**Background**

On dairy farms feed is laid along a feed fence. The cattle toss it out of their own reach, and someone has to push it back several times a day and at night. We need an automatic cattle feed pushing robot: a battery machine that finds its own way along the fence and pushes the scattered feed back.

**Goals**

- Push 200 kg of feed, with a rated push of 1,760 N, in heaps up to 400 mm high.
- Sweep to within 10 mm of the floor.
- Travel at 15 m/min or faster.
- Run 8 hours on a charge, from a 48 V supply. It recharges with nobody plugging it in; the charging station belongs to the barn, and its place can follow the robot.
- Stop itself when it runs into a person, a cow or a post, whichever way it drives, with no more than 400 N at the touch.
- Bear 200 kg anywhere on its top, in case someone loads it.
- When it is dead, a worker can free it and push it away by hand.
- Battery and electrics can be reached and lifted out from above.

**Constraints**

- Volume: 100 a year.
- Parts and labour: no more than 10,000 euros each.
- Swept width: at most 1.4 m, for the feed alley.
- Height: at most 2.8 m, for the barn door.
- Mass: at most 650 kg. It is delivered by hoist.
- Floor: concrete, often wet, with changes of slope up to 5 degrees.
- Environment: silage acid, ammonia, chaff and dust, and regular hosing down. Cattle lick, rub against and shove whatever they reach.

**Design reasoning**

**What the feed asks for**

The push sets the scale. 1,760 N on two driven wheels of 250 mm is 1,760 × 0.125 / 2 = 110 N m each. The floor has to return that force, so the machine must be heavy. Drives, battery, frame and covers come to about 282 kg. Even with all of that on the driven wheels, the tyres would need a grip of 1,760 / (282 × 9.81) = 0.64, which wet concrete won't give. I need ballast, and it must lie low.

The feed also drags along the machine's flank. Against a fixed wall at a friction of 0.5, every 1,000 N of side force costs 500 N of thrust. A drum that turns about the vertical axis rolls along the feed instead. A driven drum would need a third motor and a ring gear. A free one is rolled by the feed at about 5.5 rpm (18 m/min over a 3.27 m circumference) and costs three sets of rollers. The cost limit settles it: free drum, no motor.

The drum is 1,040 across and reaches from 45 to 485 above the floor, which covers the 400 mm heaps. A rubber skirt closes the foot to 8 mm. Three rubber flaps, swept back 20 degrees, loosen the feed. They sweep a circle of about 1,235.

**Weight and drive**

Ballast is fourteen slabs of mild steel, 420 × 200 × 30, about 19.5 kg each, so 273 kg. Concrete would fill 114 litres where steel fills 35, and there is no such room between the wheels. Lead would fit, but not the price. Flame-cut, painted plate is the cheap answer. The mass limit leaves room for four more slabs, but they would lift the battery 120 mm, through the hatch. The slabs stand in a folded pocket whose underside is 61 above the floor, clamped by two M12 rods.

The wheels stand 700 apart with their axle 160 behind the drum's axis, and a 160 mm swivel castor stands in front. I estimate the centre of mass 203 ahead of the axle. That resists rearing with 555 × 9.81 × 0.203 = 1,105 N m. The rated push at the top of a 400 mm heap asks 704. A peak of 176 N m at each wheel would ask 1,126 there, so the drivers are set to 150, which asks 960.

Each wheel has a 2.4 N m servo motor on a 60:1 planetary wheel gearbox: 2.4 × 60 × 0.88 = 127 N m, set to 110. The motor gives the 150 N m peak for short shoves only. The gearbox is rated for it, and takes 300 at an emergency stop. At 1,500 rpm the wheel would turn at 25 rpm, which is 19.6 m/min. The drivers hold the motor to 1,375 rpm and the robot to 18 m/min, for the sake of the stop. The gearbox carries the wheel on its own bearings, rated 7 kN against about 1.5 kN at rest and 2.4 kN with the rated push at the top of a heap. A hub cap is piloted, dowelled and bolted on its output flange, so no key carries wheel torque. The spring brakes hold 2.5 × 60 = 150 N m at each wheel. A latching lever under the hatch lifts both by Bowden cables, and its cam opens the stop loop so that nothing drives meanwhile.

**Holding a drum with no middle**

The chassis fills the drum, so there is no room for a shaft. A flat track welded inside the shell rests on three acetal rollers. A rail on its inner edge runs against three more. Three keepers stand 1.5 over the track, because a push at the foot tilts the drum: 1,760 N acts 280 below the guide rollers, 493 N m, and the drum's weight doesn't cover that. Slots allow 4.5 each way, to centre the drum and set its height. The shell is 2 mm sheet and open below, so a 20 × 20 × 2 square tube rolled to a hoop keeps its foot round. I estimate that the foot still gives 4.4 mm at the rated push, and that the upper rim lifts 2.8 of its 5 mm of clearance. That needs a test.

**A cover that is the bumper**

From 300 mm/s I expect 3.5 mm to the switch's trip, 6 while the brakes fall (20 ms), and 14 to 18.5 of braking: 24 to 28 in all. A soft switching edge with that travel would be over 50 deep round a 3.4 m rim, in rubber that cattle chew. I let the whole stainless cover slide instead: band, deck, hatch and mast together. It gives 50 backward, 20 forward and 15 aside. The 20 limit reverse to half speed, from which I expect it to stop in 11; turning on the spot it should need 13 of the 15.

It stands on four PTFE pads on two bearers. At a friction of 0.1 its 87 kg drags 85 N. Two gas spring plungers on each side start at 80 N each, so 160 N centres it. At the end of their stroke they give 240, and with friction 325 N. A round cam under the nose presses four switches. A second cam under the tail works two more, since a glancing push can swing the cover about the first. The switches open after 2 mm, and the cams' 30 degree ramps turn that into 2 / tan 30 = 3.5 mm of cover travel. Pins in slots are the end stops, and discs under the slots keep the cover down and carry the chassis when it is hoisted.

Under the deck, 40 × 40 × 3 tubes reach out to front and rear. With 200 kg on the rear rim, 1,960 N × 360 mm over two tubes of 4,860 mm³ gives 73 MPa, or 145 if one tube takes it all.

The hatch's lid is 4 mm plate, on walls that come down on the deck under load. 1,960 N on a foot 100 across bends the middle of its 620 × 400 with about 0.236 × 1,960 = 463 N mm per mm of width, and 6 × 463 / 4² = 174 MPa, where 304 yields at 210. A lid of the walls' 1.5 mm sheet would come to over 1,200. Ribs under such a lid would have to end at the gasket, with only thin sheet to carry their load on to the walls.

**Material and shop**

Silage acid and hosing call for stainless 304 outside and in the frame. At 100 a year nothing pays for a press tool or a mould, so almost everything is laser-cut, bent on the brake, rolled or sawn, then TIG-welded. That asks for constant sheet thicknesses, plain bends and rings split into segments that nest. Hubs and caps are turned from S355 and zinc-plated. The box on the mast is painted mild steel.

**Electrics, leads, assembly**

A 48 V, 40 Ah lithium iron phosphate pack sits on the ballast. Drivers, contactor and controller board are on an aluminium panel in a sealed cabinet, wired on the bench. Every lead leaves it by a keyed plug in its top. Cabinet and battery lift out through the 578 × 358 opening under the hatch. No cable crosses the drum's joint, and the four leads to the cover hang in loops. The wireless charging receiver lies on the deck. The lidar tops a 38 mm mast, above the cattle's heads.

The order is chassis, wheel drives, castor, roller stations, ballast, drum, keepers, deck frame with bearers, deck, mast, cabinet, battery, hatch.

**Check against the brief**

- 1,760 N push: missed as set, since rolling takes about 110 N of it. The drivers must allow 1,870 × 0.125 / 2 = 117 N m, of the motors' 127. The tyres need a grip of about 0.54, so on wet concrete it is to be tested. At the 0.4 that I guess for the stop they push under 1,300 N, so they need a grippier tread; the 95 kg that the mass limit leaves wouldn't do, even on the axle. A grip of 0.54 is also what 200 kg of feed depends on.
- 400 mm heaps: met, the drum reaches 485. Floor gap: met, 8 mm.
- Speed: met, 18 m/min.
- 8 hours: to be tested. 48 × 40 / 8 allows 240 W on average, and a full push at 18 m/min takes about 640 W at the motor shafts alone. Motor losses, brakes and electronics come on top, so it holds only if full pushes are well under a third of the time. Are they, at the buyer's? If not, it needs a bigger pack.
- 48 V and charging unattended: met by the pack and the wireless receiver. Docking is to be tested.
- Stop on touch: missed for anything lower than the band's foot at 490. Drum and flaps have no switch, so the camera must see such things, and it looks only forward. Safety-rated radar that looks low all round must stop the drives before the drum arrives; whether it tells people, cows and posts from feed, and still lets the robot work past the heads at the fence, is to be tested. The three flaps, on steel tabs, also reach 67 beyond the bead and can meet a taller obstacle first; whether the free drum then turns them aside is to be tested. The tabs must go and only soft rubber stand out from the drum, since the cover gives 28 of the bead's 30 mm lead before the robot stands. Without steel behind them the flaps may bend too easily to loosen the feed, which a trial must show. Where the cover meets it first, 325 N is worked from springs and friction; the 87 kg cover adds a knock of 3.9 J at 300 mm/s. Springs and friction push it on with 245 N from the start, which leaves 155 of the 400 to stop it, and 3.9 J / 155 N asks at least 25 mm of give, which a steel bead on a post hasn't: missed. The bead needs a soft edge that yields at a nearly even force, since one that stiffens as it gives must be far deeper; its depth is to be tested. Cattle may chew it, but it holds no switch, so the robot still stops. The drum stands 30 behind the bead. From 19.6 m/min, 327 mm/s, a stop on a wet floor would take 3.5 + 6.5 + 22 = 32 mm, and a post would meet the drum for the last 2. I keep the drum close to the feed, so the drivers hold the top speed to 18 m/min, 300 mm/s: 3.5 + 6 + 22 × (300 / 327)² = 28 mm. That leaves 2 mm on a guessed grip of 0.4, so the stop must be measured on wet concrete. Down a 5 degree slope the braking grows from 18.5 to 29 mm, and the post meets the drum: missed. There the controller must hold the robot to 15 m/min, for 3.5 + 5 + 19.8 = 28 mm.
- 200 kg on top: met on the hatch, whose 4 mm lid comes to 174 MPa of the 210 at which it yields. On the deck around it the outreaching tubes hold, and I estimate up to 165 MPa elsewhere in the frame; to be tested at the rim.
- Freed and pushed by hand: the lever frees it. Rolling drag is about 110 N on level floor at a coefficient of 0.02, and the gearboxes, turned from the wheels, add to it; the push is to be tested. Up a 5 degree slope the weight adds 555 × 9.81 × sin 5° = 475 N, too much for one worker: missed there. Would the buyer take a winch? The chassis then needs a towing eye, and the wheels chocks, since a freed robot can roll off.
- Access from above: met for the battery and the cabinet. The navigation computer is in the box on the mast, behind a door. Is that enough for the buyer?
- Swept width: met, 1,235 mm. Height: met, 2,508 mm with the lidar.
- Mass: met. I planned on 500 kg, and the pieces add up to about 555.
- Hoisting: missed with four plain sling legs, even of 1 m or more. On so stiff a body two opposite eyes can take it all, 555 / 2 = 278 kg each, against 240 allowed. The eyes must grow to M16.
- Slope changes: met. The steel flap tabs are the worst place, 48 above the floor and 453 behind the axle, which is 6 degrees.
- Hosing, acid, ammonia, chaff and rubbing cattle: to be tested. Stainless steel, seals and sealed bought units serve it; the zinc-plated castor, hubs and spring plungers, the blackened gearbox cases and the plated brass of switches, sensors and sockets, which ammonia can crack, are the weak spots. They must be stainless or coated.
- 10,000 euros: not costed, which must be done before release. The free drum, plain steel ballast and the absence of press tools and moulds serve it. The radar will press on it.

**Next**

The radar, the soft flaps, the bead's soft edge and the M16 eyes aren't in the model that follows. All three steps hold up its release.

1. Try radars among cattle and feed.
2. Redraw flaps, bead and eyes, try the robot in feed, then measure the touch and the stop on a wet floor.
3. Load the hatch and the deck's rim with 200 kg.

design.py (build123d, millimetres) builds the pieces and their assembly, and ends with product, the parts list, where each made piece names the folder of its shop programs. Its other words: bodies: what moves as one, the first standing still; joins: how the copies of a body hold; joints: a tree, each at 0 in the pose drawn; stops: copies that meet at the end of a range; couples: gears, screws, belts and cables; followers: pushed along until they touch; rolls: how it runs on the floor; cables: drawn only; order: each copy with the way it comes from, and how far; show: about six seconds of the product at work; along: threaded on before the wire is fixed; bends: pressed aside as the other moves; carries: the load of its use; yearly: how many are made in a year; spec: the ratings, loads, sizes and flows of such a product; drives: what moves each axis; tools: tool points with their payload; unit: two parts of one bought reducer or screw. Part 1 of 4:

FILE: design.py
"""Cattle feed pushing robot: a free stainless drum round a ballasted chassis with two geared wheel motors, under a sliding cover that is its bumper. It drives toward -y."""

import math

from build123d import *


# ---- Servo motor 80 with brake and encoder, as sold; its flange is on z = 0, and -x is up
MOTOR_W, MOTOR_FLANGE_T, MOTOR_PCD, MOTOR_PILOT, MOTOR_PILOT_H = 80, 10, 90, 70, 3
MOTOR_L, BRAKE_END, ENCODER_END, BRAKE_D, ENCODER_D = 106, 141, 161, 76, 70  # winding, brake and encoder end so far behind the flange
MOTOR_SHAFT, MOTOR_SHAFT_L, MOTOR_KEY_W, MOTOR_KEY_L, MOTOR_KEY_Z, MOTOR_KEY_DEPTH = 19, 35, 6, 22, 20, 3.5  # DIN 6885 A
MOTOR_OUTLETS, OUTLET_R = {"power": (-86, 20), "feedback": (-56, 14)}, 58  # place and diameter
YOKE_Z, YOKE_L, YOKE_SWING = -124, 92, 10  # the brake's hand release: pivot, arm, degrees

# ---- Planetary wheel gearbox 110, as sold; z runs outward from the wheel bracket's outer face
RATIO, REDUCER_D, REDUCER_Z, REDUCER_END, ADAPTER_D, ADAPTER_TAP = 60, 110, -44, 85, 104, 16
FLANGE_D, FLANGE_PCD, FLANGE_Z = 148, 130, -24
OUTPUT_D, OUTPUT_FACE, OUTPUT_PCD, OUTPUT_PILOT, OUTPUT_TAP = 100, 102, 80, 50, 14  # ISO 9409-1-80-6-M8

# ---- Gas spring plunger M16 x 1.5 (VDI 3004), as sold; its nose is on z = 0
BUFFER_D, BUFFER_PIN, BUFFER_GUIDE, BUFFER_KEY = 16, 6, 10, 10
LONG_STROKE, SHORT_STROKE, BUFFER_DEAD = 60, 25, 45  # its body is so much longer than its stroke

# ---- Plunger limit switch M18 x 1, as sold; its nose is on z = 0
SWITCH_D, SWITCH_L, PLUNGER_D, PLUNGER_R, PLUNGER_OUT = 18, 68, 10, 3.5, 8

# ---- Swivel castor 160, as sold
CASTOR_D = 160  # wheel diameter
CASTOR_W = 50  # tread width
CASTOR_H = 195  # total height, floor to plate top
CASTOR_PL = 140  # plate length
CASTOR_PW = 110  # plate width
CASTOR_PT = 4  # plate thickness
CASTOR_HX = 105  # bolt holes apart, along the plate's length
CASTOR_HY = 80  # bolt holes apart, along its width
CASTOR_HOLE = 11  # bolt hole
CASTOR_OFF = 55  # axle behind the swivel axis
CASTOR_HUB = 59  # hub length, between the fork's legs
CASTOR_AXLE = 12  # axle bolt
CASTOR_T = 4  # fork sheet thickness
CASTOR_RACE = 86  # diameter of the swivel bearing
CASTOR_RH = 14  # height of the swivel bearing

# ---- Eye bolt DIN 580 M12, as sold
EYE_D = 12  # thread, major diameter
EYE_PITCH = 1.75  # thread pitch
EYE_L = 20.5  # thread length below the collar
EYE_COLLAR = 30  # collar diameter
EYE_E = 10  # collar height
EYE_OUTER = 54  # ring, outer diameter
EYE_INNER = 30  # ring, inner diameter
EYE_H = 53  # from the seat to the ring's top

# ---- Emergency stop button, 22 mm, as sold
STOP_D = 22  # threaded body in the hole
STOP_COLLAR = 29.5  # collar diameter
STOP_COLLAR_H = 11  # collar height
STOP_HEAD = 40  # mushroom head diameter
STOP_HEAD_H = 19  # head height
STOP_RISE = 39  # head's top above the panel, without a key
STOP_TRAVEL = 5  # travel to the latch
STOP_KEY_D = 0  # lock barrel in the head, 0 for twist release
STOP_PANEL = 2  # panel thickness that it is drawn for
STOP_MAX_PANEL = 5  # thickest panel
STOP_NUT = 29  # fixing ring diameter
STOP_NUT_H = 6  # fixing ring height
STOP_DEEP = 47  # depth behind the panel's front, without solder tabs
STOP_BLOCK_W = 10  # width of one contact block
STOP_BLOCK_L = 38  # length of the contact blocks
STOP_BLOCKS = 2  # contact blocks side by side
STOP_SCREW = 5.5  # head of a terminal screw, turned from behind (0: solder tabs)
STOP_TERM_W = 0  # solder tab's width (0: screw terminals)
STOP_TERM_T = 0  # solder tab's thickness
STOP_TERM_L = 0  # solder tab's length

# ---- Sheet that is too large to tumble
EDGE_BREAK = 0.3  # the chamfer on cut edges that a hand meets

# ---- Band, deck and hatch
BODY_D, DECK_Z, DECK_T = 1080, 680, 2
BAND_T, BAND_Z, BAND_SEAM = 1.5, 490, 262
BAND_H = DECK_Z - DECK_T - BAND_Z
BEAD_D = 10
BAND_RING_R, BAND_RING_T, BAND_RING_Z = 505, 2, 494
BRUSH_W, BRUSH_H, BRISTLE_T = 9, 9, 1.5  # between band ring and drum
HATCH_W, HATCH_L, HATCH_H, HATCH_R, HATCH_T, HATCH_Y, HATCH_GAP = 620, 400, 104, 30, 1.5, -60, 1
HATCH_LID_T = 4  # the lid bears 200 kg; HATCH_T is for the walls
HATCH_TOP = DECK_Z + HATCH_GAP + HATCH_H
OPENING_W, OPENING_L = 578, 358
RIM_W, RIM_L, RIM_T = 590, 370, 2
GASKET_T, GASKET_W, GASKET_SQUEEZE = 6, 24, 2
RIM_H = HATCH_GAP + HATCH_H - HATCH_LID_T - GASKET_T + GASKET_SQUEEZE
HANDLE_X, HANDLE_SPAN, HANDLE_H, HANDLE_D, HANDLE_R, HANDLE_TAP = 178, 140, 28, 8, 12, 10
LATCH_YS, LATCH_SCREW_Z, LATCH_SCREW_PITCH = (-110, 110), 80, 16
HOOK_T, HOOK_X, HOOK_LIP, HOOK_FOOT, HOOK_TENON = 5, 2, 14, 20, 12
EYE_X, EYE_FRONT, EYE_REAR = 340, -290, 160
GUIDE_T, GUIDE_H, GUIDE_LAND, GUIDE_PLAY, GUIDE_X, GUIDE_Y = 5, 80, 30, 1.5, 200, 140  # they lead the hatch past the hooks
DECK_SCREWS = [(0, -475), (0, 475), *((s * x, y) for s in (-1, 1) for x, y in
               ((280, -385), (445, -175), (420, -145), (440, -15), (415, 85), (440, 150), (280, 385)))]
STOP_AT, CHARGER_AT = (-190, 290), (190, 300)  # behind the hatch
CHARGER_D, CHARGER_H, CHARGER_PCD, CHARGER_LIFT = 160, 24, 120, 8
SENSOR_ANGLES, SENSOR_Z, SENSOR_D, SENSOR_L, SENSOR_WINDOW, GROMMET_LIPS = (180, 90, 0), 562, 18, 40, 24, (2, 1.5)  # left, rear, right

# ---- Drum
DRUM_D, DRUM_T, DRUM_Z = 1040, 2, 45
DRUM_H = BAND_RING_Z - BRUSH_H - DRUM_Z  # the band slides over its rim
DRUM_IN = DRUM_D / 2 - DRUM_T
FOOT_T, FOOT_H, FOOT_Z = 6, 40, 49
HOOP_W, HOOP_WALL, HOOP_CORNER, HOOP_VENT = 20, 2, 3, 3  # square tube on the foot ring
HOOP_R = DRUM_IN - HOOP_W / 2
SKIRT_T, SKIRT_Z, SKIRT_H, SKIRT_ARC, SKIRT_SCREWS = 6, 8, 81, 119.8, 6
STRIP_T, STRIP_H, SKIRT_SQUEEZE = 4, 30, 0.5
SKIRT_R = DRUM_IN - FOOT_T - SKIRT_T + SKIRT_SQUEEZE
STRIP_R = SKIRT_R - STRIP_T + SKIRT_SQUEEZE
SKIRT_SCREW_Z = FOOT_Z + FOOT_H / 2
SKIRT_ANGLES = [(k + 0.5) * 120 / SKIRT_SCREWS for k in range(SKIRT_SCREWS)]
FLAP_ANGLES, FLAP_SWEEP = (58, 178, 298), 20
FLAP_W, FLAP_H, FLAP_T, FLAP_R, FLAP_ROOT, FLAP_HOLE = 96, 202, 8, 2, 6, 8
TAB_W, TAB_H, TAB_T, TAB_Z = 98, 152, 6, 48
FLAP_HOLES = [(45, z) for z in (70, 124, 178)]  # from the drum's wall and from the floor
TRACK_R, TRACK_T, TRACK_H = 445, 5, 32  # the rail passes under the keepers at every setting of the drum's height
DRAIN_L, DRAIN_W, DRAINS = 110, 24, 6  # in each third of the track

# ---- Chassis
TUBE, TUBE_WALL, TUBE_R, PLATE, VENT = 40, 3, 4, 10, 5
FRAME_Z = 290
FRAME_TOP = FRAME_Z + TUBE / 2
WHEEL_TRACK, WHEEL_D, WHEEL_W, TYRE_Z, TYRE_BORE = 700, 250, 80, 25, 170
AXLE_Y = EYE_REAR  # under the rear beam, so far behind the ballast that the rated thrust doesn't lift the castor
BRACKET_T, BRACKET_W, BRACKET_D, BRACKET_TOP = 12, 136, 160, FRAME_Z - TUBE / 2 - 1
DRIVE_X = WHEEL_TRACK / 2 - TYRE_Z - WHEEL_W / 2  # the wheel bracket's outer face
WHEEL_PAD_Z, WHEEL_PAD_H, WHEEL_PAD_T = 204, 96, 12
RAIL_X = DRIVE_X - BRACKET_T - WHEEL_PAD_T - TUBE / 2
RAIL_L, RAIL_Y = EYE_REAR - EYE_FRONT - TUBE, (EYE_FRONT + EYE_REAR) / 2
FRONT_BEAM_L, REAR_BEAM_L = 2 * RAIL_X + TUBE, 640
WHEEL_BOLTS = [(y, z) for y in (-44, 44) for z in (222, 252)]  # from the axle and from the floor
WHEEL_DOWELS = [(-20, 237), (20, 237)]
DOWEL_D, DOWEL_L, DOWEL_SLIP = 8, 20, 8.05  # ISO 2338
CASTOR_Y, CASTOR_SEAT_W, CASTOR_SEAT_L, SHIM_T = -355, 150, 150, 2
CHEEK_X, CHEEK_T = 20, 8
POST_X, POST_ACCESS = 190, 18
CARRIER_T, CARRIER_D, WINDOW_R = 5, 996, 440
CARRIER_Z = DECK_Z - DECK_T - CARRIER_T
TOP_BEAM_L = 2 * EYE_X - TUBE
OUTRIGGER_X, OUTRIGGER_END = 100, 480  # the nose and tail tubes, under the deck's front and rear
NOSE_TUBE_L, TAIL_TUBE_L = OUTRIGGER_END + EYE_FRONT - TUBE / 2, OUTRIGGER_END - EYE_REAR - TUBE / 2
SLAB_W, SLAB_L, SLAB_T, SLABS, SLAB_Y, SLAB_SLOT = 420, 200, 30, 14, -102, 20  # ballast, so that the feed doesn't shove the robot off its line
POCKET_T, POCKET_R, POCKET_Z, POCKET_TOP, POCKET_L, POCKET_PLAY = 4, 6, 61, 300, 222, 3
POCKET_W = 2 * RAIL_X - TUBE
TRAY_Z = POCKET_Z + POCKET_T + SLABS * SLAB_T
TRAY_T, TRAY_LIP, TRAY_L = 3, 28, 564
TIE_X, TIE_L, TIE_BLOCK, TIE_BLOCK_T = 192, 700, 30, 12  # the rods leave 25 for slabs that are rolled thick
TIE_Z = POCKET_Z - TIE_BLOCK_T
BATTERY_W, BATTERY_L, BATTERY_H, BATTERY_GRIP, BATTERY_OUTLET = 340, 176, 208, (140, 58, 44), 14  # grips: span, from the middle, height
BATTERY_Y, BATTERY_Z, TRAY_W = -96, TRAY_Z + TRAY_T, BATTERY_L + 16  # the deck's opening slides round it
BAR_W, BAR_T = 40, 6
RELEASE_AT, RELEASE_PIVOT, RELEASE_L, RELEASE_ARM, RELEASE_SWING = (250, -118), 44, 130, 32, 30  # the lever that frees both wheels, on the tray
RELEASE_SCREWS, RELEASE_CABLES, RELEASE_FOOT_T, BOWDEN_D = [(0, -50), (0, 70)], [(-7, RELEASE_ARM), (7, RELEASE_ARM)], 4, 5
LOBE_R, LOBE_LIFT, LOBE_W, LOBE_ANGLES = 36, 4, 12, (-10, 5, 16, 38)  # the lever's cam, from the level: rest, ramp and dwell
TRAY_EAR = 36  # it carries the switch that this cam works

# ---- Bumper: the whole cover (band, deck, deck frame, hatch and mast) slides on two bearers, and presses a switch whichever way it is pushed
# From 300 mm/s the robot runs 3.5 mm to the switch's trip, 6 while the brakes fall (20 ms), and 14 more at a tyre grip of 0.6 or 18.5 at 0.4: 24 to 28 of the 50.
# Backward it drives at half that speed and stops in 11 of the 20. Turning on the spot it swings aside at 150 mm/s, and stops in 13 of the 15.
GIVE_BACK, GIVE_FORWARD, GIVE_ASIDE = 50, 20, 15
GIVE_TURN = 1.8  # degrees about the rear keel, until the front pins meet the sides of their slots
SLIDE_X, SHOE_D, SHOE_T, PAD_T, PAD_EDGE, DISC_D, DISC_T, DISC_GAP = 290, 80, 12, 10, 1, 76, 8, 1
SHOE_Z = CARRIER_Z - TUBE - SHOE_T
SLIDE_Z = SHOE_Z - PAD_T  # the face that the pads slide on
SLIDE_PIN_D, SLIDE_PIN_WALL, SLIDE_PIN_L = 16, 2.5, PAD_T + PLATE + DISC_GAP
SLOT_W, SLOT_L, SLOT_Y = SLIDE_PIN_D + 2 * GIVE_ASIDE, SLIDE_PIN_D + GIVE_BACK + GIVE_FORWARD, (GIVE_BACK - GIVE_FORWARD) / 2
SLOT_SIDE, SLOT_END = 22, 12  # the metal round the slot
BEARER_L, BEARER_TOP = 460, SLIDE_Z - PLATE
BEARER_Z = BEARER_TOP - TUBE / 2
POST_L = BEARER_TOP - TUBE - PLATE - FRAME_TOP
KEEL_Y, KEEL_Z, KEEL_H, KEEL_L = 10, 616, 27, GIVE_BACK + GIVE_FORWARD + 2 * BUFFER_PIN  # the side buffers' line: behind the bearer's middle, and over the floor
BUFFER_NOSE, BUFFER_WALL = 5, 6  # a buffer stands so far out of its lug, and has so much metal round it
SWITCH_CAM_Y, SWITCH_CAM_D, SWITCH_CAM_FLAT, SWITCH_CAM_H, SWITCH_RAMP = -410, 80, 60, 16, 30
TAIL_CAM_Y = 360  # a glancing push on the flank can swing the cover about one cam; the other then presses a side switch
RAMP_H = (SWITCH_CAM_D - SWITCH_CAM_FLAT) / 2 * math.tan(math.radians(SWITCH_RAMP))
SWITCH_LIFT = 4.3  # the switches stand under the cam's rim, set to touch its ramp; its flat presses them in so far
SWITCH_NOSE = CARRIER_Z - SWITCH_CAM_H + SWITCH_LIFT - PLUNGER_OUT
SWITCH_PLATE_W, SWITCH_PLATE_T, SWITCH_PLATE_TOP = 112, 6, BEARER_TOP - TUBE_R
LEAD_ROOM = 16  # in the tail's switch plate, round the path of the mast's lead

# ---- Roller stations
STATION_ANGLES = (30, 150, 270)
ROLLER_D, ROLLER_W, ROLLER_STAND = 100, 30, 8
BEARING_D, BEARING_OD, BEARING_B = 15, 35, 11  # 6202, sealed
STATION_PAD_R, STATION_PAD_W, STATION_BOLT = (290, 370), 140, (330, 35)
ARM_T, ARM_R, ARM_TAIL, ARM_W, ARM_NECK, ARM_FACE, ARM_DROP, ARM_SLOT = 6, 9, 300, 150, 70, 449, 68, 8
ARM_Z = FRAME_TOP + PLATE
GUIDE_R = TRACK_R - ROLLER_D / 2
CARRY_Z = ARM_Z - 37
TRACK_Z = CARRY_Z + ROLLER_D / 2
KEEPER_BOLT, KEEPER_GAP, KEEPER_TAIL, KEEPER_DROP = (405, 62), 1.5, 389, 60
HOLD_Z = TRACK_Z + TRACK_T + KEEPER_GAP + ROLLER_D / 2  # a third roller holds the track down when the feed tilts the drum
KEEPER_Z = HOLD_Z + ARM_Z - CARRY_Z
KEEPER_POST_D, KEEPER_POST_TAP, KEEPER_POST_L = 16, 16, KEEPER_Z - ARM_Z - ARM_T
# A turned outline is (z of its start, [(diameter, z at which it ends), ...]).
ROLLER_EDGE, SLEEVE_EDGE, SPACER_EDGE = 1, 0.4, 0.3
ROLLER_OUT = (0, [(ROLLER_D, ROLLER_W)])
ROLLER_IN = (0, [(BEARING_OD - 0.08, BEARING_B), (30, ROLLER_W - BEARING_B), (BEARING_OD - 0.08, ROLLER_W)])
SLEEVE_OUT = (0, [(20, ROLLER_STAND), (BEARING_D - 0.01, ROLLER_STAND + ROLLER_W)])
SLEEVE_IN = (0, [(10.5, ROLLER_STAND + ROLLER_W)])
SPACER_OUT, SPACER_IN = (0, [(20, ROLLER_W - 2 * BEARING_B)]), (0, [(15.5, ROLLER_W - 2 * BEARING_B)])
PAD_OUT, PAD_IN = (0, [(SHOE_D, PAD_T)]), (0, [(SLIDE_PIN_D + 0.5, PAD_T)])

# ---- Wheel; z runs outward from the wheel bracket's outer face
HUB_RIM, HUB_BORE, HUB_END, HUB_TAP, HUB_EDGE = 178, 132, TYRE_Z + WHEEL_W + 1, 18, 1
HUB_OUT = (17, [(HUB_RIM, TYRE_Z), (TYRE_BORE + 0.08, TYRE_Z + WHEEL_W - 3), (TYRE_BORE - 2, HUB_END)])
HUB_IN = (17, [(HUB_BORE, HUB_END)])
CAP_T, CAP_PCD, CAP_EDGE = 10, 150, 0.8
CAP_OUT = (OUTPUT_FACE - 5, [(OUTPUT_PILOT - 0.03, OUTPUT_FACE), (HUB_BORE - 0.06, HUB_END), (HUB_RIM, HUB_END + CAP_T)])

# ---- Mast and control box; in the box, x is across, y up and z toward the door
MAST_D, MAST_WALL, MAST_Y, MAST_WAY = 38, 3, 240, 44
MAST_TOP = 2460
MAST_FLANGE, MAST_FLANGE_T, MAST_BOLTS = 100, 12, 75
MAST_SOCKET, MAST_SOCKET_H, MAST_DOWEL_L = MAST_D + 0.4, 3, 24
MAST_DOWELS = [(-MAST_BOLTS / 2, 0), (MAST_BOLTS / 2, 0)]  # they keep the aim of lidar and camera
MAST_Z = DECK_Z + MAST_FLANGE_T - MAST_SOCKET_H
MAST_PAD_W, MAST_PAD_L = 2 * OUTRIGGER_X - TUBE, 120
LIDAR_D, LIDAR_H, LIDAR_PCD, LIDAR_PLATE_T = 76, 48, 62, 5
MAST_L = MAST_TOP - 1 - MAST_Z  # it ends inside the lidar's plate
BOX_W, BOX_H, BOX_DEEP, BOX_T, BOX_Z = 196, 326, 100, 1.5, 1370
DOOR_PLAY, DOOR_LIP, DOOR_SEAL_T, DOOR_SEAL_W, DOOR_SQUEEZE = 2, 14, 4, 12, 1.2
DOOR_W, DOOR_H = BOX_W + 2 * (DOOR_PLAY + BOX_T), BOX_H + 2 * (DOOR_PLAY + BOX_T)
DOOR_FACE = BOX_DEEP + DOOR_SEAL_T - DOOR_SQUEEZE + BOX_T
HINGE_Y, HINGE_R, LUG_T, PIN_D = 120, 6, 4, 5
HINGE_PLAY = 1  # between the lower lugs; the upper ones carry the door
HINGE_AT = (DOOR_W / 2 + HINGE_R + 0.5, DOOR_FACE - DOOR_LIP)
LOCK_AT, LOCK_W, LOCK_L, LOCK_D, CAM_Z, CAM_T, CAM_L = (-52, 36), 28, 140, 20, 82, 3, 38
LOCK_SCREWS = [(0, 24), (0, -96)]
STRIKE_W, STRIKE_L, STRIKE_T = 18, 30, 3
CLAMP_Y, CLAMP_W, CLAMP_H, CLAMP_L, CLAMP_PITCH, CLAMP_COVER_T = 112, 71, 33, 30, 52, 3  # DIN 3015-1 group 5
WAY_Y, WAY_D, MAST_HOLE = -78, 20, 18
COMPUTER_AT, COMPUTER_SIZE, COMPUTER_PITCH = (-8, 15), (116, 100, 42), (96, 80)
SPEAKER_AT, SPEAKER_PITCH, SPEAKER_HOLE = (-72, 46), 60, 4
SERVICE_AT, SERVICE_D, SERVICE_CAP, SERVICE_DEEP = (0, 60), 16, (22, 16), 14  # the capped socket in its left side
LAMP_X, AERIAL_X, FITTING_Z, BOX_GLAND_XS = 20, -24, 55, (-10, -46)
CAMERA_X, CAMERA_SIZE, CAMERA_DROP, CAMERA_BACK, CAMERA_PITCH = 50, (66, 96, 44), 22, 40, 28
HANGER_T, HANGER_W, HANGER_FOOT, HANGER_L, HANGER_HOLE_Z, HANGER_HOLE_Y = 3, 50, 34, 76, 24, 62

# ---- Sealed cabinet for the electrics; x is across, y is the height above the floor, z points forward
CABINET_W, CABINET_H, CABINET_DEEP, CABINET_BACK = 500, 270, 96, 111
REST_X, REST_Y, REST_W, REST_L, REST_T, REST_SCREWS, CABINET_FOOT_T = 251, 53, 60, 50, 8, (16, 13), 4  # the pads on the side rails
CABINET_Z = FRAME_TOP + REST_T + CABINET_FOOT_T + CABINET_H / 2
CABINET_TOP = CABINET_Z + CABINET_H / 2
LID_FACE = CABINET_DEEP + DOOR_SEAL_T - DOOR_SQUEEZE + BOX_T
PANEL_W, PANEL_H, PANEL_T, EAR_T = CABINET_W - 12, CABINET_H - 12, 6, 5
PILLARS, PILLAR_D, PILLAR_TAP = [(-133, 338), (133, 338), (-188, 562), (188, 562)], 12, 14
PILLAR_L = LID_FACE - 2 * BOX_T - PANEL_T
SOCKET_Z, GRIP_X, GRIP_Z, ISOLATOR_Z = 34, 150, 70, 50  # in its top, from its back
POWER_SOCKETS = {"left motor": -222, "battery": -112, "charger": 112, "right motor": 222}  # each has its own key position
SIGNAL_SOCKETS = {"left encoder": -156, "stop": -72, "bumper": -46, "mast": 46, "sensors": 72, "right encoder": 144, "release": 170}
POWER_SOCKET, SIGNAL_SOCKET = (25, 32, 20, 20), (16, 20, 15, 12)  # thread in the wall, flange, tail, the plug's thread
POWER_PLUG, SIGNAL_PLUG, BATTERY_PLUG_H = (28, 40), (21, 29), 58  # height of the cable, and length of the elbow
ISOLATOR_D, ISOLATOR_FLAT, ISOLATOR_DEEP, ISOLATOR_STUD = 40, 18.5, 36, 11
DRIVER_X, DRIVER_Y = 192, 410
FUSE_AT, CONTACTOR_AT, BUSBAR_AT, CONVERTER_AT, GYRO_AT = (-105, 490), (-15, 478), (85, 510), (85, 405), (188, 520)
RELAY_AT, RESISTOR_AT, BOARD_AT = (-172, 520), (-202, 520), (-50, 385)
DRIVER_EARS = [(x, y) for x in (-36, 36) for y in (-68, 68)]
FUSE_EARS = BUSBAR_EARS = GYRO_EARS = RELAY_EARS = RESISTOR_EARS = [(0, -24), (0, 24)]
CONTACTOR_EARS = [(-28, -28), (28, 28)]
CONVERTER_EARS = [(0, -62), (0, 62)]
PANEL_UNITS = [((-DRIVER_X, DRIVER_Y), DRIVER_EARS), ((DRIVER_X, DRIVER_Y), DRIVER_EARS), (FUSE_AT, FUSE_EARS), (CONTACTOR_AT, CONTACTOR_EARS), (BUSBAR_AT, BUSBAR_EARS),
               (CONVERTER_AT, CONVERTER_EARS), (GYRO_AT, GYRO_EARS), (RELAY_AT, RELAY_EARS), (RESISTOR_AT, RESISTOR_EARS)]
PANEL_TAPS = [(x + u, y + v) for (x, y), ears in PANEL_UNITS for u, v in ears]
STUD_PITCH, FUSE_H, CONTACTOR_H, BUSBAR_H, CONVERTER_H, DRIVER_H, GYRO_H, RELAY_H, RESISTOR_H = 40, 34, 70, 38, 44, 52, 30, 36, 16
DRIVER_PLUGS = {"motor": 42, "feedback": 14, "power": -14, "bus": -42}
BOARD_W, BOARD_L, BOARD_T, BOARD_R, BOARD_Z, BOARD_PITCH, HEADER_Y, HEADER_H = 140, 90, 1.6, 3, 10, (128, 78), 38, 8
BOARD_SCREWS = [(x * BOARD_PITCH[0] / 2, y * BOARD_PITCH[1] / 2) for x in (-1, 1) for y in (-1, 1)] + [(3, -19), (3, 19)]
STANDOFFS = [(BOARD_AT[0] + x, BOARD_AT[1] + y) for x, y in BOARD_SCREWS]
HEADERS = {"battery": (-55, 1), "stop": (-43, 1), "release": (-28, 1), "coil": (-13, 1), "bumper": (4, 1), "mast": (21, 1), "sensors": (37, 1), "charger": (52, 1),
           "left drive": (-45, -1), "precharge": (-24, -1), "gyro": (-6, -1), "supply": (18, -1), "right drive": (44, -1)}  # place along the board, and its edge

# ---- Fasteners
CLEAR = {3: 3.4, 4: 4.5, 5: 5.5, 6: 6.6, 8: 9, 10: 11, 12: 13.5, 16: 16.5}
CAP_HEAD = {3: (5.5, 2.5), 4: (7, 3), 5: (8.5, 4), 6: (10, 5), 8: (13, 6), 10: (16, 8)}  # ISO 4762: head, key
BUTTON_HEAD = {4: (7.6, 2.2, 2.5), 5: (9.5, 2.75, 3), 6: (10.5, 3.3, 4), 8: (14, 4.4, 5)}  # ISO 7380: head, height, key
HEXAGON = {4: (7, 2.8, 3.2), 6: (10, 4, 5.2), 8: (13, 5.3, 6.8), 10: (16, 6.4, 8.4), 12: (18, 7.5, 10.8)}  # flats, ISO 4017 head, ISO 4032 nut
LOCK_NUT_H = {6: 7, 8: 9.2, 10: 11.4, 12: 14.4}  # ISO 7040
WASHER = {6: (6.4, 12, 1.6), 8: (8.4, 16, 1.6), 10: (10.5, 20, 2), 12: (13, 24, 2.5)}  # ISO 7089
GLAND = {12: (15, 22, 6), 16: (19, 25, 10)}  # flats, height, bore
CLINCH_HOLE, NYLON_T = 5.4, {4: 0.8, 6: 1.6}  # M4 clinch nut, nylon washers
UP = (Align.CENTER, Align.CENTER, Align.MIN)
DOWN = (Align.CENTER, Align.CENTER, Align.MAX)
CORNER = (Align.MIN, Align.MIN)


# ======== Shapes that several pieces share

def polar(r, angle):
    return r * math.cos(math.radians(angle)), r * math.sin(math.radians(angle))


def bolt_circle(d, count, start=0):
    return [polar(d / 2, start + k * 360 / count) for k in range(count)]


def corners(w, l, at=(0, 0)):
    return [(at[0] + x * w / 2, at[1] + y * l / 2) for x in (-1, 1) for y in (-1, 1)]


def both(x, y):
    return [(x, -y), (x, y)]


def radial(r, angle, z):
    """A place on a cylinder, with its z pointing outward."""
    return Rot(0, 0, angle) * Pos(r, 0, z) * Rot(0, 90, 0)


def on_face(z, places, up=True):
    return [Pos(x, y, z) * Rot(0 if up else 180, 0, 0) for x, y in places]


def circles(d, places):
    with BuildSketch(mode=Mode.PRIVATE) as holes:
        with Locations(*places):
            Circle(d / 2)
    return holes.sketch


def drills(d, depth, places, point=False):
    """Holes that go down from their places; a blind one for a tap ends in the pilot drill's point."""
    with BuildPart(mode=Mode.PRIVATE) as holes:
        with Locations(*places):
            Cylinder(d / 2, depth, align=DOWN)
            if point:
                Cylinder(0.42 * d, depth + 0.6 * d, align=DOWN)
                with Locations((0, 0, -depth - 0.6 * d)):
                    Cone(0, 0.42 * d, 0.25 * d, align=DOWN)
    return holes.part


def chamfered(outline, side, edge):
    """The points (r, z) of a turned outline with its corners broken; side is 1 outside and -1 in a bore."""
    z, steps = outline
    points = []
    for k, (d, end) in enumerate(steps):
        r = d / 2
        before, after = (side * (r - steps[n][0] / 2) if 0 <= n < len(steps) else 2 * edge for n in (k - 1, k + 1))
        a, b = min(edge, before / 2), min(edge, after / 2)
        points += [(r - side * a, z), (r, z + a)] if a > 0 else [(r, z)]
        points += [(r, end - b), (r - side * b, end)] if b > 0 else [(r, end)]
        z = end
    return points


def turned(outside, inside=None, edge=0.5):
    bore = chamfered(inside, -1, edge) if inside else [(0, outside[0]), (0, outside[1][-1][1])]
    with BuildPart(mode=Mode.PRIVATE) as piece:
        with BuildSketch(Plane.XZ):
            Polygon(*chamfered(outside, 1, edge), *bore[::-1], align=None)
        revolve(axis=Axis.Z)
    return piece.part


def rolled(r, t, h, arc=360):
    """Sheet rolled to the inside radius r, from +x round toward +y."""
    with BuildPart(mode=Mode.PRIVATE) as shell:
        with BuildSketch(Plane.XZ):
            with Locations((r, 0)):
                Rectangle(t, h, align=CORNER)
        revolve(axis=Axis.Z, revolution_arc=arc)
    return shell.part


def channel(w, h, t, r, length):
    """Sheet bent to a U, w across x and h high outside, with its floor on z = 0."""
    with BuildPart(mode=Mode.PRIVATE) as bent:
        with BuildSketch(Plane.XZ):
            with Locations((0, h)):
                RectangleRounded(w, 2 * h, r + t)
                RectangleRounded(w - 2 * t, 2 * (h - t), r, mode=Mode.SUBTRACT)
            split(bisect_by=Plane.XZ.offset(-h), keep=Keep.TOP)
        extrude(amount=length / 2, both=True)
    return bent.part


def angle(foot, h, t, r, length):
    """Sheet bent to an L: the outer corner on the y axis, the foot along -x, the leg up."""
    with BuildPart(mode=Mode.PRIVATE) as bent:
        with Locations((-foot, 0, 0)):
            add(channel(2 * foot, h, t, r, length))
        split(bisect_by=Plane.YZ.offset(-foot))
    return bent.part


def pan(w, l, h, t, dressed=False):
    """A box folded from one blank, open upward; its walls meet corner to corner for a TIG seam. Dressed, its rim and corners are broken."""
    with BuildPart(mode=Mode.PRIVATE) as box:
        add(channel(w, h, t, t, l - 4 * t))
        add(channel(l, h, t, t, w - 4 * t), rotation=(0, 0, 90))
        with BuildSketch(Plane.XY.offset(2 * t)):
            with GridLocations(w - t, 0, 2, 1):
                Rectangle(t, l - 2.2 * t)
            with GridLocations(0, l - t, 1, 2):
                Rectangle(w - 2.2 * t, t)
        extrude(amount=h - 2 * t)
        if dressed:
            outside = [face for axis in (Axis.X, Axis.Y) for end in (0, -1) for face in faces().filter_by(axis).group_by(axis)[end]]
            chamfer(edges().group_by(Axis.Z)[-1] + ShapeList(outside).edges().filter_by(Axis.Z), EDGE_BREAK)
    return box.part


def square_tube(length):
    """Frame tube along x."""
    with BuildPart(mode=Mode.PRIVATE) as tube:
        with BuildSketch(Plane.YZ):
            RectangleRounded(TUBE, TUBE, TUBE_R)
            RectangleRounded(TUBE - 2 * TUBE_WALL, TUBE - 2 * TUBE_WALL, TUBE_R - TUBE_WALL, mode=Mode.SUBTRACT)
        extrude(amount=length / 2, both=True)
    return tube.part


def plate(w, l, t, r=5, holes=()):
    """A rectangle with round corners; holes is a list of (diameter, places)."""
    with BuildPart(mode=Mode.PRIVATE) as piece:
        with BuildSketch():
            RectangleRounded(w, l, r)
            for d, places in holes:
                add(circles(d, places), mode=Mode.SUBTRACT)
        extrude(amount=t)
    return piece.part


def ring(d, bore, h):
    with BuildPart(mode=Mode.PRIVATE) as piece:
        Cylinder(d / 2, h, align=UP)
        Cylinder(bore / 2, h, align=UP, mode=Mode.SUBTRACT)
    return piece.part


def flat_frame(w, l, wide, t, r=3):
    with BuildPart(mode=Mode.PRIVATE) as frame:
        with BuildSketch():
            RectangleRounded(w, l, r)
            RectangleRounded(w - 2 * wide, l - 2 * wide, 3, mode=Mode.SUBTRACT)
        extrude(amount=t)
    return frame.part


# ======== Drum

def make_drum_shell():
    with BuildPart() as shell:
        add(rolled(DRUM_IN, DRUM_T, DRUM_H))
        chamfer(edges().filter_by(GeomType.CIRCLE), EDGE_BREAK)
    return shell.part


def make_foot_ring():
    with BuildPart() as foot:
        add(rolled(DRUM_IN - FOOT_T, FOOT_T, FOOT_H))
        add(drills(5, FOOT_T + 2, [radial(DRUM_IN + 1, a + k * 120, FOOT_H / 2) for k in range(3) for a in SKIRT_ANGLES]), mode=Mode.SUBTRACT)
    return foot.part


def hoop_vent():
    """In the underside, across from the seam and clear of the skirt, so that it drains too."""
    return on_face(-HOOP_W / 2, [(HOOP_W / 4 - HOOP_R, 0)], False)


def make_foot_hoop():
    """It keeps the drum's open end round against the feed and the fence's kerb."""
    with BuildPart() as hoop:
        with BuildSketch(Plane.XZ):
            with Locations((HOOP_R, 0)):
                RectangleRounded(HOOP_W, HOOP_W, HOOP_CORNER)
                RectangleRounded(HOOP_W - 2 * HOOP_WALL, HOOP_W - 2 * HOOP_WALL, HOOP_CORNER - HOOP_WALL, mode=Mode.SUBTRACT)
        revolve(axis=Axis.Z)
        add(drills(HOOP_VENT, HOOP_WALL, hoop_vent()), mode=Mode.SUBTRACT)
    return hoop.part


def make_skirt():
    with BuildPart() as skirt:
        add(rolled(SKIRT_R, SKIRT_T, SKIRT_H, SKIRT_ARC))
        add(drills(CLEAR[6], SKIRT_T + 2, [radial(SKIRT_R + SKIRT_T + 1, a, SKIRT_SCREW_Z - SKIRT_Z) for a in SKIRT_ANGLES]), mode=Mode.SUBTRACT)
    return skirt.part


def make_skirt_strip():
    with BuildPart() as strip:
        add(rolled(STRIP_R, STRIP_T, STRIP_H, SKIRT_ARC))
        chamfer([edge for face in faces().filter_by(GeomType.CYLINDER) for edge in face.edges()], EDGE_BREAK)
        add(drills(CLEAR[6], STRIP_T + 2, [radial(STRIP_R + STRIP_T + 1, a, STRIP_H / 2) for a in SKIRT_ANGLES]), mode=Mode.SUBTRACT)
    return strip.part


def make_track_ring():
    """A third of the flat ring that runs on the carrying rollers. Chaff and wash water drop to the floor through the notches beside their path."""
    with BuildPart() as third:
        add(rolled(TRACK_R + TRACK_T, DRUM_IN - TRACK_R - TRACK_T, TRACK_T, 120))
        with BuildSketch():
            with PolarLocations(DRUM_IN, DRAINS, 60 / DRAINS, 120):
                SlotOverall(DRAIN_L, 2 * DRAIN_W, rotation=90)
        extrude(amount=TRACK_T, mode=Mode.SUBTRACT)
    return third.part


def make_track_rail():
    return rolled(TRACK_R, TRACK_T, TRACK_H)


def make_flap_tab():
    with BuildPart() as tab:
        with BuildSketch():
            with Locations((0, TAB_Z)):
                Rectangle(TAB_W, TAB_H, align=CORNER)
            fillet(vertices().group_by(Axis.X)[-1], 4)
            add(circles(6, FLAP_HOLES), mode=Mode.SUBTRACT)
        extrude(amount=TAB_T)
    return tab.part


def make_flap():
    with BuildPart() as flap:
        with BuildSketch():
            with Locations((FLAP_ROOT, SKIRT_Z)):
                Rectangle(FLAP_W, FLAP_H, align=CORNER)
            fillet(vertices(), FLAP_R)
            add(circles(FLAP_HOLE, FLAP_HOLES), mode=Mode.SUBTRACT)
        extrude(amount=FLAP_T)
    return flap.part


# ======== Deck and hatch

def make_deck():
    with BuildPart() as deck:
        with BuildSketch():
            Circle(BODY_D / 2)
            with Locations((0, HATCH_Y)):
                RectangleRounded(OPENING_W, OPENING_L, 10, mode=Mode.SUBTRACT)
            for d, places in ((CLEAR[5] + 0.5, DECK_SCREWS), (CLEAR[12], corners(2 * EYE_X, RAIL_L + TUBE, (0, RAIL_Y))),
                              (CLEAR[8], corners(MAST_BOLTS, MAST_BOLTS, (0, MAST_Y))), (MAST_WAY, [(0, MAST_Y)]), (22.3, [STOP_AT]),
                              (CLEAR[DOWEL_D], [(x, MAST_Y) for x, _ in MAST_DOWELS]),
                              (CLEAR[16], [CHARGER_AT]), (CLEAR[5], [(CHARGER_AT[0] + x, CHARGER_AT[1] + y) for x, y in bolt_circle(CHARGER_PCD, 4, 45)])):
                add(circles(d, places), mode=Mode.SUBTRACT)
            with Locations(*[(s * (HATCH_W / 2 + HOOK_X + HOOK_FOOT / 2), HATCH_Y + y) for s in (-1, 1) for y in LATCH_YS]):
                Rectangle(HOOK_TENON + 0.2, HOOK_T + 0.2, mode=Mode.SUBTRACT)
        extrude(amount=DECK_T)
        top = faces().sort_by(Axis.Z)[-1]
        chamfer(top.outer_wire().edges() + top.inner_wires().sort_by(SortBy.LENGTH)[-1].edges(), EDGE_BREAK)  # rim and opening
    return deck.part


def make_band():
    with BuildPart() as band:
        add(rolled(BODY_D / 2 - BAND_T, BAND_T, BAND_H))
        chamfer(faces().sort_by(Axis.Z)[0].edges(), EDGE_BREAK)
        add(drills(SENSOR_WINDOW, 6, [radial(BODY_D / 2 + 1, a - BAND_SEAM, SENSOR_Z - BAND_Z) for a in SENSOR_ANGLES]), mode=Mode.SUBTRACT)
    return band.part


def make_band_ring():
    """A quarter of the flat ring that keeps the band's foot round and roofs the drum's rim."""
    return rolled(BAND_RING_R, BODY_D / 2 - BAND_T - BAND_RING_R, BAND_RING_T, 90)


def make_bead():
    with BuildPart() as bead:
        Torus((BODY_D + BEAD_D) / 2, BEAD_D / 2)
    return bead.part


def make_hatch_rim():
    """Half of the upstand round the deck's opening."""
    return channel(RIM_W, RIM_L / 2, RIM_T, RIM_T, RIM_H)


def make_latch_hook():
    """Its tenon stands in a slot of the deck."""
    a, b = (HOOK_FOOT - HOOK_TENON) / 2, (HOOK_FOOT + HOOK_TENON) / 2
    with BuildPart() as hook:
        with BuildSketch():
            Polygon((0, 0), (a, 0), (a, -DECK_T), (b, -DECK_T), (b, 0), (HOOK_FOOT, 0), (HOOK_FOOT, 5), (6, 7), (6, HOOK_LIP), (14, HOOK_LIP),
                    (14, HOOK_LIP + 6), (0, HOOK_LIP + 6), align=None)
        extrude(amount=HOOK_T)
    return hook.part


def make_hatch_guide():
    """It stands on the deck, with its back against the rim."""
    wide = (HATCH_W - RIM_W) / 2 - HATCH_T - GUIDE_PLAY
    with BuildPart() as guide:
        with BuildSketch():
            Polygon((0, 0), (wide, 0), (wide, GUIDE_LAND), (2, GUIDE_H), (0, GUIDE_H), align=None)
        extrude(amount=GUIDE_T)
    return guide.part


def make_hatch():
    with BuildPart() as hatch:
        add(plate(HATCH_W, HATCH_L, HATCH_LID_T, HATCH_R, [(CLEAR[4], corners(2 * HANDLE_X, HANDLE_SPAN))]))
        chamfer(faces().sort_by(Axis.Z)[-1].outer_wire().edges(), EDGE_BREAK)
    return hatch.part


def make_hatch_wall():
    """The front or the rear half; y is the height from its middle."""
    high = HATCH_H - HATCH_LID_T
    y, z = LATCH_SCREW_Z - HATCH_GAP - high / 2, HATCH_L / 2 - LATCH_YS[1]
    with BuildPart() as wall:
        add(channel(HATCH_W, HATCH_L / 2, HATCH_T, HATCH_R - HATCH_T, high))
        places = [Pos(side * HATCH_W / 2, y, z + s * LATCH_SCREW_PITCH / 2) * Rot(0, side * 90, 0) for side in (-1, 1) for s in (-1, 1)]
        add(drills(CLINCH_HOLE, HATCH_T, places), mode=Mode.SUBTRACT)
    return wall.part


def make_hatch_gasket():
    return flat_frame(RIM_W + GASKET_W - 4, RIM_L + GASKET_W - 4, GASKET_W, GASKET_T, HATCH_R - 5)


def handle_ends():
    return on_face(0, [(-HANDLE_SPAN / 2, 0), (HANDLE_SPAN / 2, 0)], False)


def make_handle():
    with BuildPart() as handle:
        with BuildLine(Plane.XZ):
            FilletPolyline((-HANDLE_SPAN / 2, 0), (-HANDLE_SPAN / 2, HANDLE_H), (HANDLE_SPAN / 2, HANDLE_H), (HANDLE_SPAN / 2, 0), radius=HANDLE_R)
        with BuildSketch():
            with Locations((-HANDLE_SPAN / 2, 0)):
                Circle(HANDLE_D / 2)
        sweep()
        add(drills(4, HANDLE_TAP, handle_ends(), True), mode=Mode.SUBTRACT)
    return handle.part


# ======== Chassis

def make_front_beam():
    return square_tube(FRONT_BEAM_L)


def make_rear_beam():
    return square_tube(REAR_BEAM_L)


def make_side_rail():
    """Two in the chassis and two in the deck frame."""
    with BuildPart() as rail:
        add(square_tube(RAIL_L))
        add(drills(VENT, TUBE_WALL, [(0, 0, TUBE_WALL - TUBE / 2)]), mode=Mode.SUBTRACT)
    return rail.part


def make_post():
    with BuildPart() as post:
        add(square_tube(POST_L))
        add(drills(VENT, TUBE_WALL, [(0, 0, TUBE / 2)]), mode=Mode.SUBTRACT)
    return post.part


def make_post_cap():
    return plate(TUBE, TUBE, PLATE, TUBE_R, [(10, [(0, 0)])])


def make_wheel_pad():
    """It lies against the side rail and straddles the rear beam; y is the height above the floor."""
    with BuildPart() as pad:
        with BuildSketch():
            with Locations((0, WHEEL_PAD_Z)):
                RectangleRounded(BRACKET_W, WHEEL_PAD_H, 5, align=(Align.CENTER, Align.MIN))
            with Locations((0, FRAME_Z)):
                Rectangle(TUBE + 0.6, TUBE, mode=Mode.SUBTRACT)
            add(circles(CLEAR[12], WHEEL_BOLTS), mode=Mode.SUBTRACT)
            add(circles(DOWEL_D, WHEEL_DOWELS), mode=Mode.SUBTRACT)
        extrude(amount=WHEEL_PAD_T)
    return pad.part


def make_cabinet_rest():
    return plate(REST_W, REST_L, REST_T, 5, [(6, both(*REST_SCREWS))])


def station_pad_holes():
    return both(STATION_BOLT[0] - sum(STATION_PAD_R) / 2, STATION_BOLT[1])


def make_station_pad():
    return plate(STATION_PAD_R[1] - STATION_PAD_R[0], STATION_PAD_W, PLATE, 5, [(10, station_pad_holes())])


def make_cheek():
    """Carries the castor under the front beam; x is the robot's y, and y its height."""
    low, nose, beam = CASTOR_H + SHIM_T + PLATE, CASTOR_Y - CASTOR_SEAT_L / 2 + 8, EYE_FRONT - TUBE / 2
    with BuildPart() as cheek:
        with BuildSketch():
            Polygon((nose, low), (CASTOR_Y + CASTOR_SEAT_L / 2 - 8, low), (beam + TUBE, FRAME_TOP - TUBE), (beam, FRAME_TOP - TUBE), (beam, FRAME_TOP),
                    (8 - STATION_PAD_R[1], FRAME_TOP), (nose, low + 12), align=None)
        extrude(amount=CHEEK_T)
    return cheek.part


def make_castor_seat():
    return plate(CASTOR_SEAT_W, CASTOR_SEAT_L, PLATE, 8, [(10, corners(CASTOR_HX, CASTOR_HY))])


def make_castor_shim():
    return plate(CASTOR_PL, CASTOR_PW, SHIM_T, 8, [(CLEAR[10], corners(CASTOR_HX, CASTOR_HY))])


def make_pocket(dressed=True):
    with BuildPart() as pocket:
        add(channel(POCKET_W, POCKET_TOP - POCKET_Z, POCKET_T, POCKET_R, POCKET_L))
        if dressed:
            chamfer(faces().filter_by(Axis.Y).edges(), EDGE_BREAK)
        add(drills(CLEAR[12], POCKET_T, [(x, 0, POCKET_T) for x in (-TIE_X, 0, TIE_X)]), mode=Mode.SUBTRACT)  # the middle one drains it
    return pocket.part


def make_pocket_end():
    with BuildPart() as end:
        with BuildSketch():
            Rectangle(POCKET_W - 2 * POCKET_T, POCKET_TOP - POCKET_Z - POCKET_T - 10, align=(Align.CENTER, Align.MIN))
            chamfer(vertices().group_by(Axis.Y)[0], 2 * POCKET_R)
        extrude(amount=POCKET_T)
    return end.part


def make_tie_block():
    return plate(TIE_BLOCK, TIE_BLOCK, TIE_BLOCK_T, 4, [(12, [(0, 0)])])


def make_ballast_slab():
    with BuildPart() as slab:
        with BuildSketch():
            RectangleRounded(SLAB_W, SLAB_L, 10)
            with GridLocations(SLAB_W, 0, 2, 1):  # notches for the tie rods
                SlotCenterToCenter(SLAB_W - 2 * TIE_X, SLAB_SLOT, mode=Mode.SUBTRACT)
        extrude(amount=SLAB_T)
    return slab.part


def tray_switch():
    return Pos(RELEASE_AT[0], -TRAY_W / 2, TRAY_T + RELEASE_PIVOT) * Rot(90, 0, 0)


def make_battery_tray():
    """It is the ballast's cover too."""
    with BuildPart() as tray:
        add(channel(TRAY_W, TRAY_LIP, TRAY_T, 4, TRAY_L), rotation=(0, 0, 90))
        with BuildSketch(Plane(tray_switch())):
            with Locations((0, TRAY_EAR / 2)):
                Rectangle(TRAY_EAR, TRAY_EAR / 2 + RELEASE_PIVOT + TRAY_T - TRAY_LIP, align=(Align.CENTER, Align.MAX))
            fillet(vertices().group_by(Axis.Y)[-1], 10)
            Circle(SWITCH_D / 2, mode=Mode.SUBTRACT)
        extrude(amount=-TRAY_T)
        add(drills(CLEAR[12], TRAY_T, [(x, SLAB_Y - BATTERY_Y, TRAY_T) for x in (-TIE_X, TIE_X)]), mode=Mode.SUBTRACT)
        for d, places in ((CLEAR[6], RELEASE_SCREWS), (CLEAR[8], RELEASE_CABLES)):
            add(drills(d, TRAY_T, [(RELEASE_AT[0] + x, RELEASE_AT[1] - BATTERY_Y + y, TRAY_T) for x, y in places]), mode=Mode.SUBTRACT)
    return tray.part


def make_battery_bar():
    return plate(2 * TIE_X + BAR_W, BAR_W, BAR_T, 8, [(CLEAR[12], [(-TIE_X, 0), (TIE_X, 0)])])


# ======== Deck frame

def over_posts():
    return on_face(TUBE / 2, [(-POST_X, 0), (POST_X, 0)])


def make_top_beam():
    with BuildPart() as beam:
        add(square_tube(TOP_BEAM_L))
        add(drills(POST_ACCESS, TUBE, over_posts()), mode=Mode.SUBTRACT)  # the bearer's screws and their key pass through
    return beam.part


def make_nose_tube():
    return square_tube(NOSE_TUBE_L)


def make_tail_tube():
    return square_tube(TAIL_TUBE_L)


def make_eye_block():
    with BuildPart() as block:
        Box(TUBE, TUBE, TUBE)
        Hole(EYE_D / 2)
    return block.part

def make_carrier():
    with BuildSketch() as windows:
        Circle(WINDOW_R)
        with Locations((0, RAIL_Y)):
            Rectangle(CARRIER_D, RAIL_L + 3 * TUBE, mode=Mode.SUBTRACT)
        Rectangle(2 * OUTRIGGER_X + TUBE + 10, CARRIER_D, mode=Mode.SUBTRACT)
        fillet(vertices(), 12)
    with BuildPart() as carrier:
        with BuildSketch():
            Circle(CARRIER_D / 2)
            add(windows.sketch, mode=Mode.SUBTRACT)
            with Locations((0, HATCH_Y)):
                RectangleRounded(OPENING_W + 4, OPENING_L + 4, 12, mode=Mode.SUBTRACT)
            for d, places in ((5, DECK_SCREWS), (CLEAR[12], corners(2 * EYE_X, RAIL_L + TUBE, (0, RAIL_Y))), (20, corners(2 * POST_X, RAIL_L + TUBE, (0, RAIL_Y))),
                              (CLEAR[10], corners(MAST_BOLTS, MAST_BOLTS, (0, MAST_Y))), (MAST_WAY, [(0, MAST_Y)]), (CLEAR[DOWEL_D], [(x, MAST_Y) for x, _ in MAST_DOWELS])):
                add(circles(d, places), mode=Mode.SUBTRACT)
        extrude(amount=CARRIER_T)
    return carrier.part


def make_mast_pad():
    return plate(MAST_PAD_W, MAST_PAD_L, PLATE, 5, [(8, corners(MAST_BOLTS, MAST_BOLTS)), (DOWEL_D, MAST_DOWELS), (MAST_WAY, [(0, 0)])])


# ======== Bumper

def make_bearer():
    with BuildPart() as bearer:
        add(square_tube(BEARER_L))
        add(drills(CLEAR[10], TUBE, over_posts()), mode=Mode.SUBTRACT)
        add(drills(POST_ACCESS, TUBE_WALL, over_posts()), mode=Mode.SUBTRACT)  # lets the screw's head in
    return bearer.part


def make_slide_plate():
    """It reaches out from the bearer's end; its slot, round the slide pin at the origin, is the cover's whole travel."""
    root, end, tip = POST_X - TUBE / 2 - SLIDE_X, BEARER_L / 2 - SLIDE_X, SLOT_W / 2 + SLOT_SIDE
    front, rear = SLOT_Y - SLOT_L / 2 - SLOT_END, SLOT_Y + SLOT_L / 2 + SLOT_END
    with BuildPart() as slide:
        with BuildSketch():
            Polygon((root, -TUBE / 2), (end, front), (tip, front), (tip, rear), (-SHOE_D / 2, rear), (root, TUBE / 2), align=None)
            fillet(vertices(), 8)
            with Locations((0, SLOT_Y)):
                RectangleRounded(SLOT_W, SLOT_L, SLIDE_PIN_D / 2, mode=Mode.SUBTRACT)
            add(circles(POST_ACCESS, [(POST_X - SLIDE_X, 0)]), mode=Mode.SUBTRACT)
        extrude(amount=PLATE)
    return slide.part


def make_slide_shoe():
    return ring(SHOE_D, 10, SHOE_T)


def make_slide_pad():
    return turned(PAD_OUT, PAD_IN, PAD_EDGE)


def make_slide_pin():
    return ring(SLIDE_PIN_D, SLIDE_PIN_D - 2 * SLIDE_PIN_WALL, SLIDE_PIN_L)


def make_catch_disc():
    """It keeps the cover down, and carries the chassis when the robot hangs by its eyes."""
    return ring(DISC_D, CLEAR[10], DISC_T)


def buffer_lug(left, right, low, high):
    """A plate that reaches so far from the buffer's thread."""
    with BuildPart(mode=Mode.PRIVATE) as piece:
        with BuildSketch():
            with Locations((-left, -low)):
                RectangleRounded(left + right, low + high, 3, align=CORNER)
            Circle(BUFFER_D / 2, mode=Mode.SUBTRACT)
        extrude(amount=PLATE)
    return piece.part


def make_hanging_lug():
    return buffer_lug(TUBE / 2, TUBE / 2, BUFFER_D / 2 + BUFFER_WALL, CARRIER_Z - TUBE - BEARER_Z)


def make_side_lug():
    return buffer_lug(TUBE / 2 + KEEL_Y, BUFFER_D / 2 + BUFFER_WALL, KEEL_Z - BEARER_TOP, BUFFER_D / 2 + BUFFER_WALL)


def make_keel():
    """It hangs from a top beam, and slides between the tips of two side buffers."""
    return plate(KEEL_L, KEEL_H, PLATE, 3)


def switch_cam_outline():
    return [(SWITCH_CAM_D / 2, 0), (SWITCH_CAM_D / 2, SWITCH_CAM_H - RAMP_H), (SWITCH_CAM_FLAT / 2, SWITCH_CAM_H)]


def make_switch_cam():
    with BuildPart() as cam:
        with BuildSketch(Plane.XZ):
            Polygon((0, 0), *switch_cam_outline(), (0, SWITCH_CAM_H), align=None)
        revolve(axis=Axis.Z)
    return cam.part


def switch_places():
    """Each stands across the cam from the side that it guards: right, rear, left, front."""
    return bolt_circle(SWITCH_CAM_D, 4, 180)


def make_switch_plate():
    with BuildPart() as shelf:
        with BuildSketch():
            Circle(SWITCH_PLATE_W / 2)
            Rectangle(SWITCH_PLATE_W, EYE_FRONT - TUBE / 2 - SWITCH_CAM_Y, align=(Align.CENTER, Align.MIN))
            add(circles(SWITCH_D, switch_places()), mode=Mode.SUBTRACT)
        extrude(amount=SWITCH_PLATE_T)
    return shelf.part


def tail_switch_places():
    """The tail's cam has the two side switches only."""
    return switch_places()[::2]


def make_tail_switch_plate():
    """It reaches back from the rear bearer; the mast's lead hangs through its window."""
    root = EYE_REAR + TUBE / 2 - TAIL_CAM_Y
    with BuildPart() as shelf:
        with BuildSketch():
            with Locations((0, root)):
                Rectangle(SWITCH_PLATE_W, SWITCH_D - root, align=(Align.CENTER, Align.MIN))
            fillet(vertices().group_by(Axis.Y)[-1], 10)
            with Locations((0, MAST_Y + SLOT_Y - TAIL_CAM_Y)):
                RectangleRounded(2 * (GIVE_ASIDE + LEAD_ROOM), GIVE_BACK + GIVE_FORWARD + 2 * LEAD_ROOM, LEAD_ROOM, mode=Mode.SUBTRACT)
            add(circles(SWITCH_D, tail_switch_places()), mode=Mode.SUBTRACT)
        extrude(amount=SWITCH_PLATE_T)
    return shelf.part


# ======== Roller stations; x is the radius from the drum's axis

def roller_arm(tail, drop):
    """A plate whose outer end is bent down, with a slot there to set the roller's height."""
    with BuildPart(mode=Mode.PRIVATE) as arm:
        with Locations(Pos(ARM_FACE, 0, ARM_T) * Rot(180, 0, 0)):
            add(angle(ARM_FACE - tail, drop, ARM_T, ARM_R, ARM_NECK))
        with BuildSketch():
            with Locations((tail, 0)):
                RectangleRounded(KEEPER_BOLT[0] + 14 - tail, ARM_W, 8, align=(Align.MIN, Align.CENTER))
        extrude(amount=ARM_T)
        add(drills(CLEAR[8], ARM_T, on_face(ARM_T, both(*KEEPER_BOLT))), mode=Mode.SUBTRACT)
        with BuildSketch(Plane.YZ.offset(ARM_FACE)):
            with Locations((0, CARRY_Z - ARM_Z)):
                SlotCenterToCenter(ARM_SLOT, CLEAR[10], rotation=90)
        extrude(amount=-ARM_T, mode=Mode.SUBTRACT)
    return arm.part


def make_roller_bracket():
    with BuildPart() as bracket:
        add(roller_arm(ARM_TAIL, ARM_DROP))
        with BuildSketch():
            with Locations(*both(*STATION_BOLT)):  # to centre the drum
                SlotCenterToCenter(ARM_SLOT, CLEAR[10])
            add(circles(CLEAR[10], [(GUIDE_R, 0)]))
        extrude(amount=ARM_T, mode=Mode.SUBTRACT)
    return bracket.part


def make_roller():
    return turned(ROLLER_OUT, ROLLER_IN, ROLLER_EDGE)


def make_roller_sleeve():
    return turned(SLEEVE_OUT, SLEEVE_IN, SLEEVE_EDGE)


def make_roller_spacer():
    return turned(SPACER_OUT, SPACER_IN, SPACER_EDGE)


def make_keeper():
    return roller_arm(KEEPER_TAIL, KEEPER_DROP)


def pillar(d, length, thread, tap):
    with BuildPart(mode=Mode.PRIVATE) as post:
        Cylinder(d / 2, length, align=UP)
        add(drills(thread, tap, on_face(length, [(0, 0)]) + on_face(0, [(0, 0)], False), True), mode=Mode.SUBTRACT)
    return post.part


def make_keeper_post():
    return pillar(KEEPER_POST_D, KEEPER_POST_L, 8, KEEPER_POST_TAP)


# ======== Wheel drive; -x is up

def on_bracket(places):
    return [(WHEEL_D / 2 - z, y) for y, z in places]


def make_wheel_bracket():
    with BuildPart() as bracket:
        with BuildSketch():
            Circle(BRACKET_D / 2)
            with Locations((WHEEL_D / 2 - BRACKET_TOP, 0)):
                RectangleRounded(BRACKET_TOP - WHEEL_D / 2, BRACKET_W, 8, align=(Align.MIN, Align.CENTER))
            Circle(REDUCER_D / 2 + 0.2, mode=Mode.SUBTRACT)
            for d, places in ((8, bolt_circle(FLANGE_PCD, 6, 30)), (12, on_bracket(WHEEL_BOLTS)), (DOWEL_SLIP, on_bracket(WHEEL_DOWELS))):
                add(circles(d, places), mode=Mode.SUBTRACT)
        extrude(amount=BRACKET_T)
    return bracket.part


def make_hub():
    with BuildPart() as hub:
        add(turned(HUB_OUT, HUB_IN, HUB_EDGE))
        add(drills(8, HUB_TAP, on_face(HUB_END, bolt_circle(CAP_PCD, 6)), True), mode=Mode.SUBTRACT)
    return hub.part


def output_dowel():
    return [polar(OUTPUT_PCD / 2, 30)]
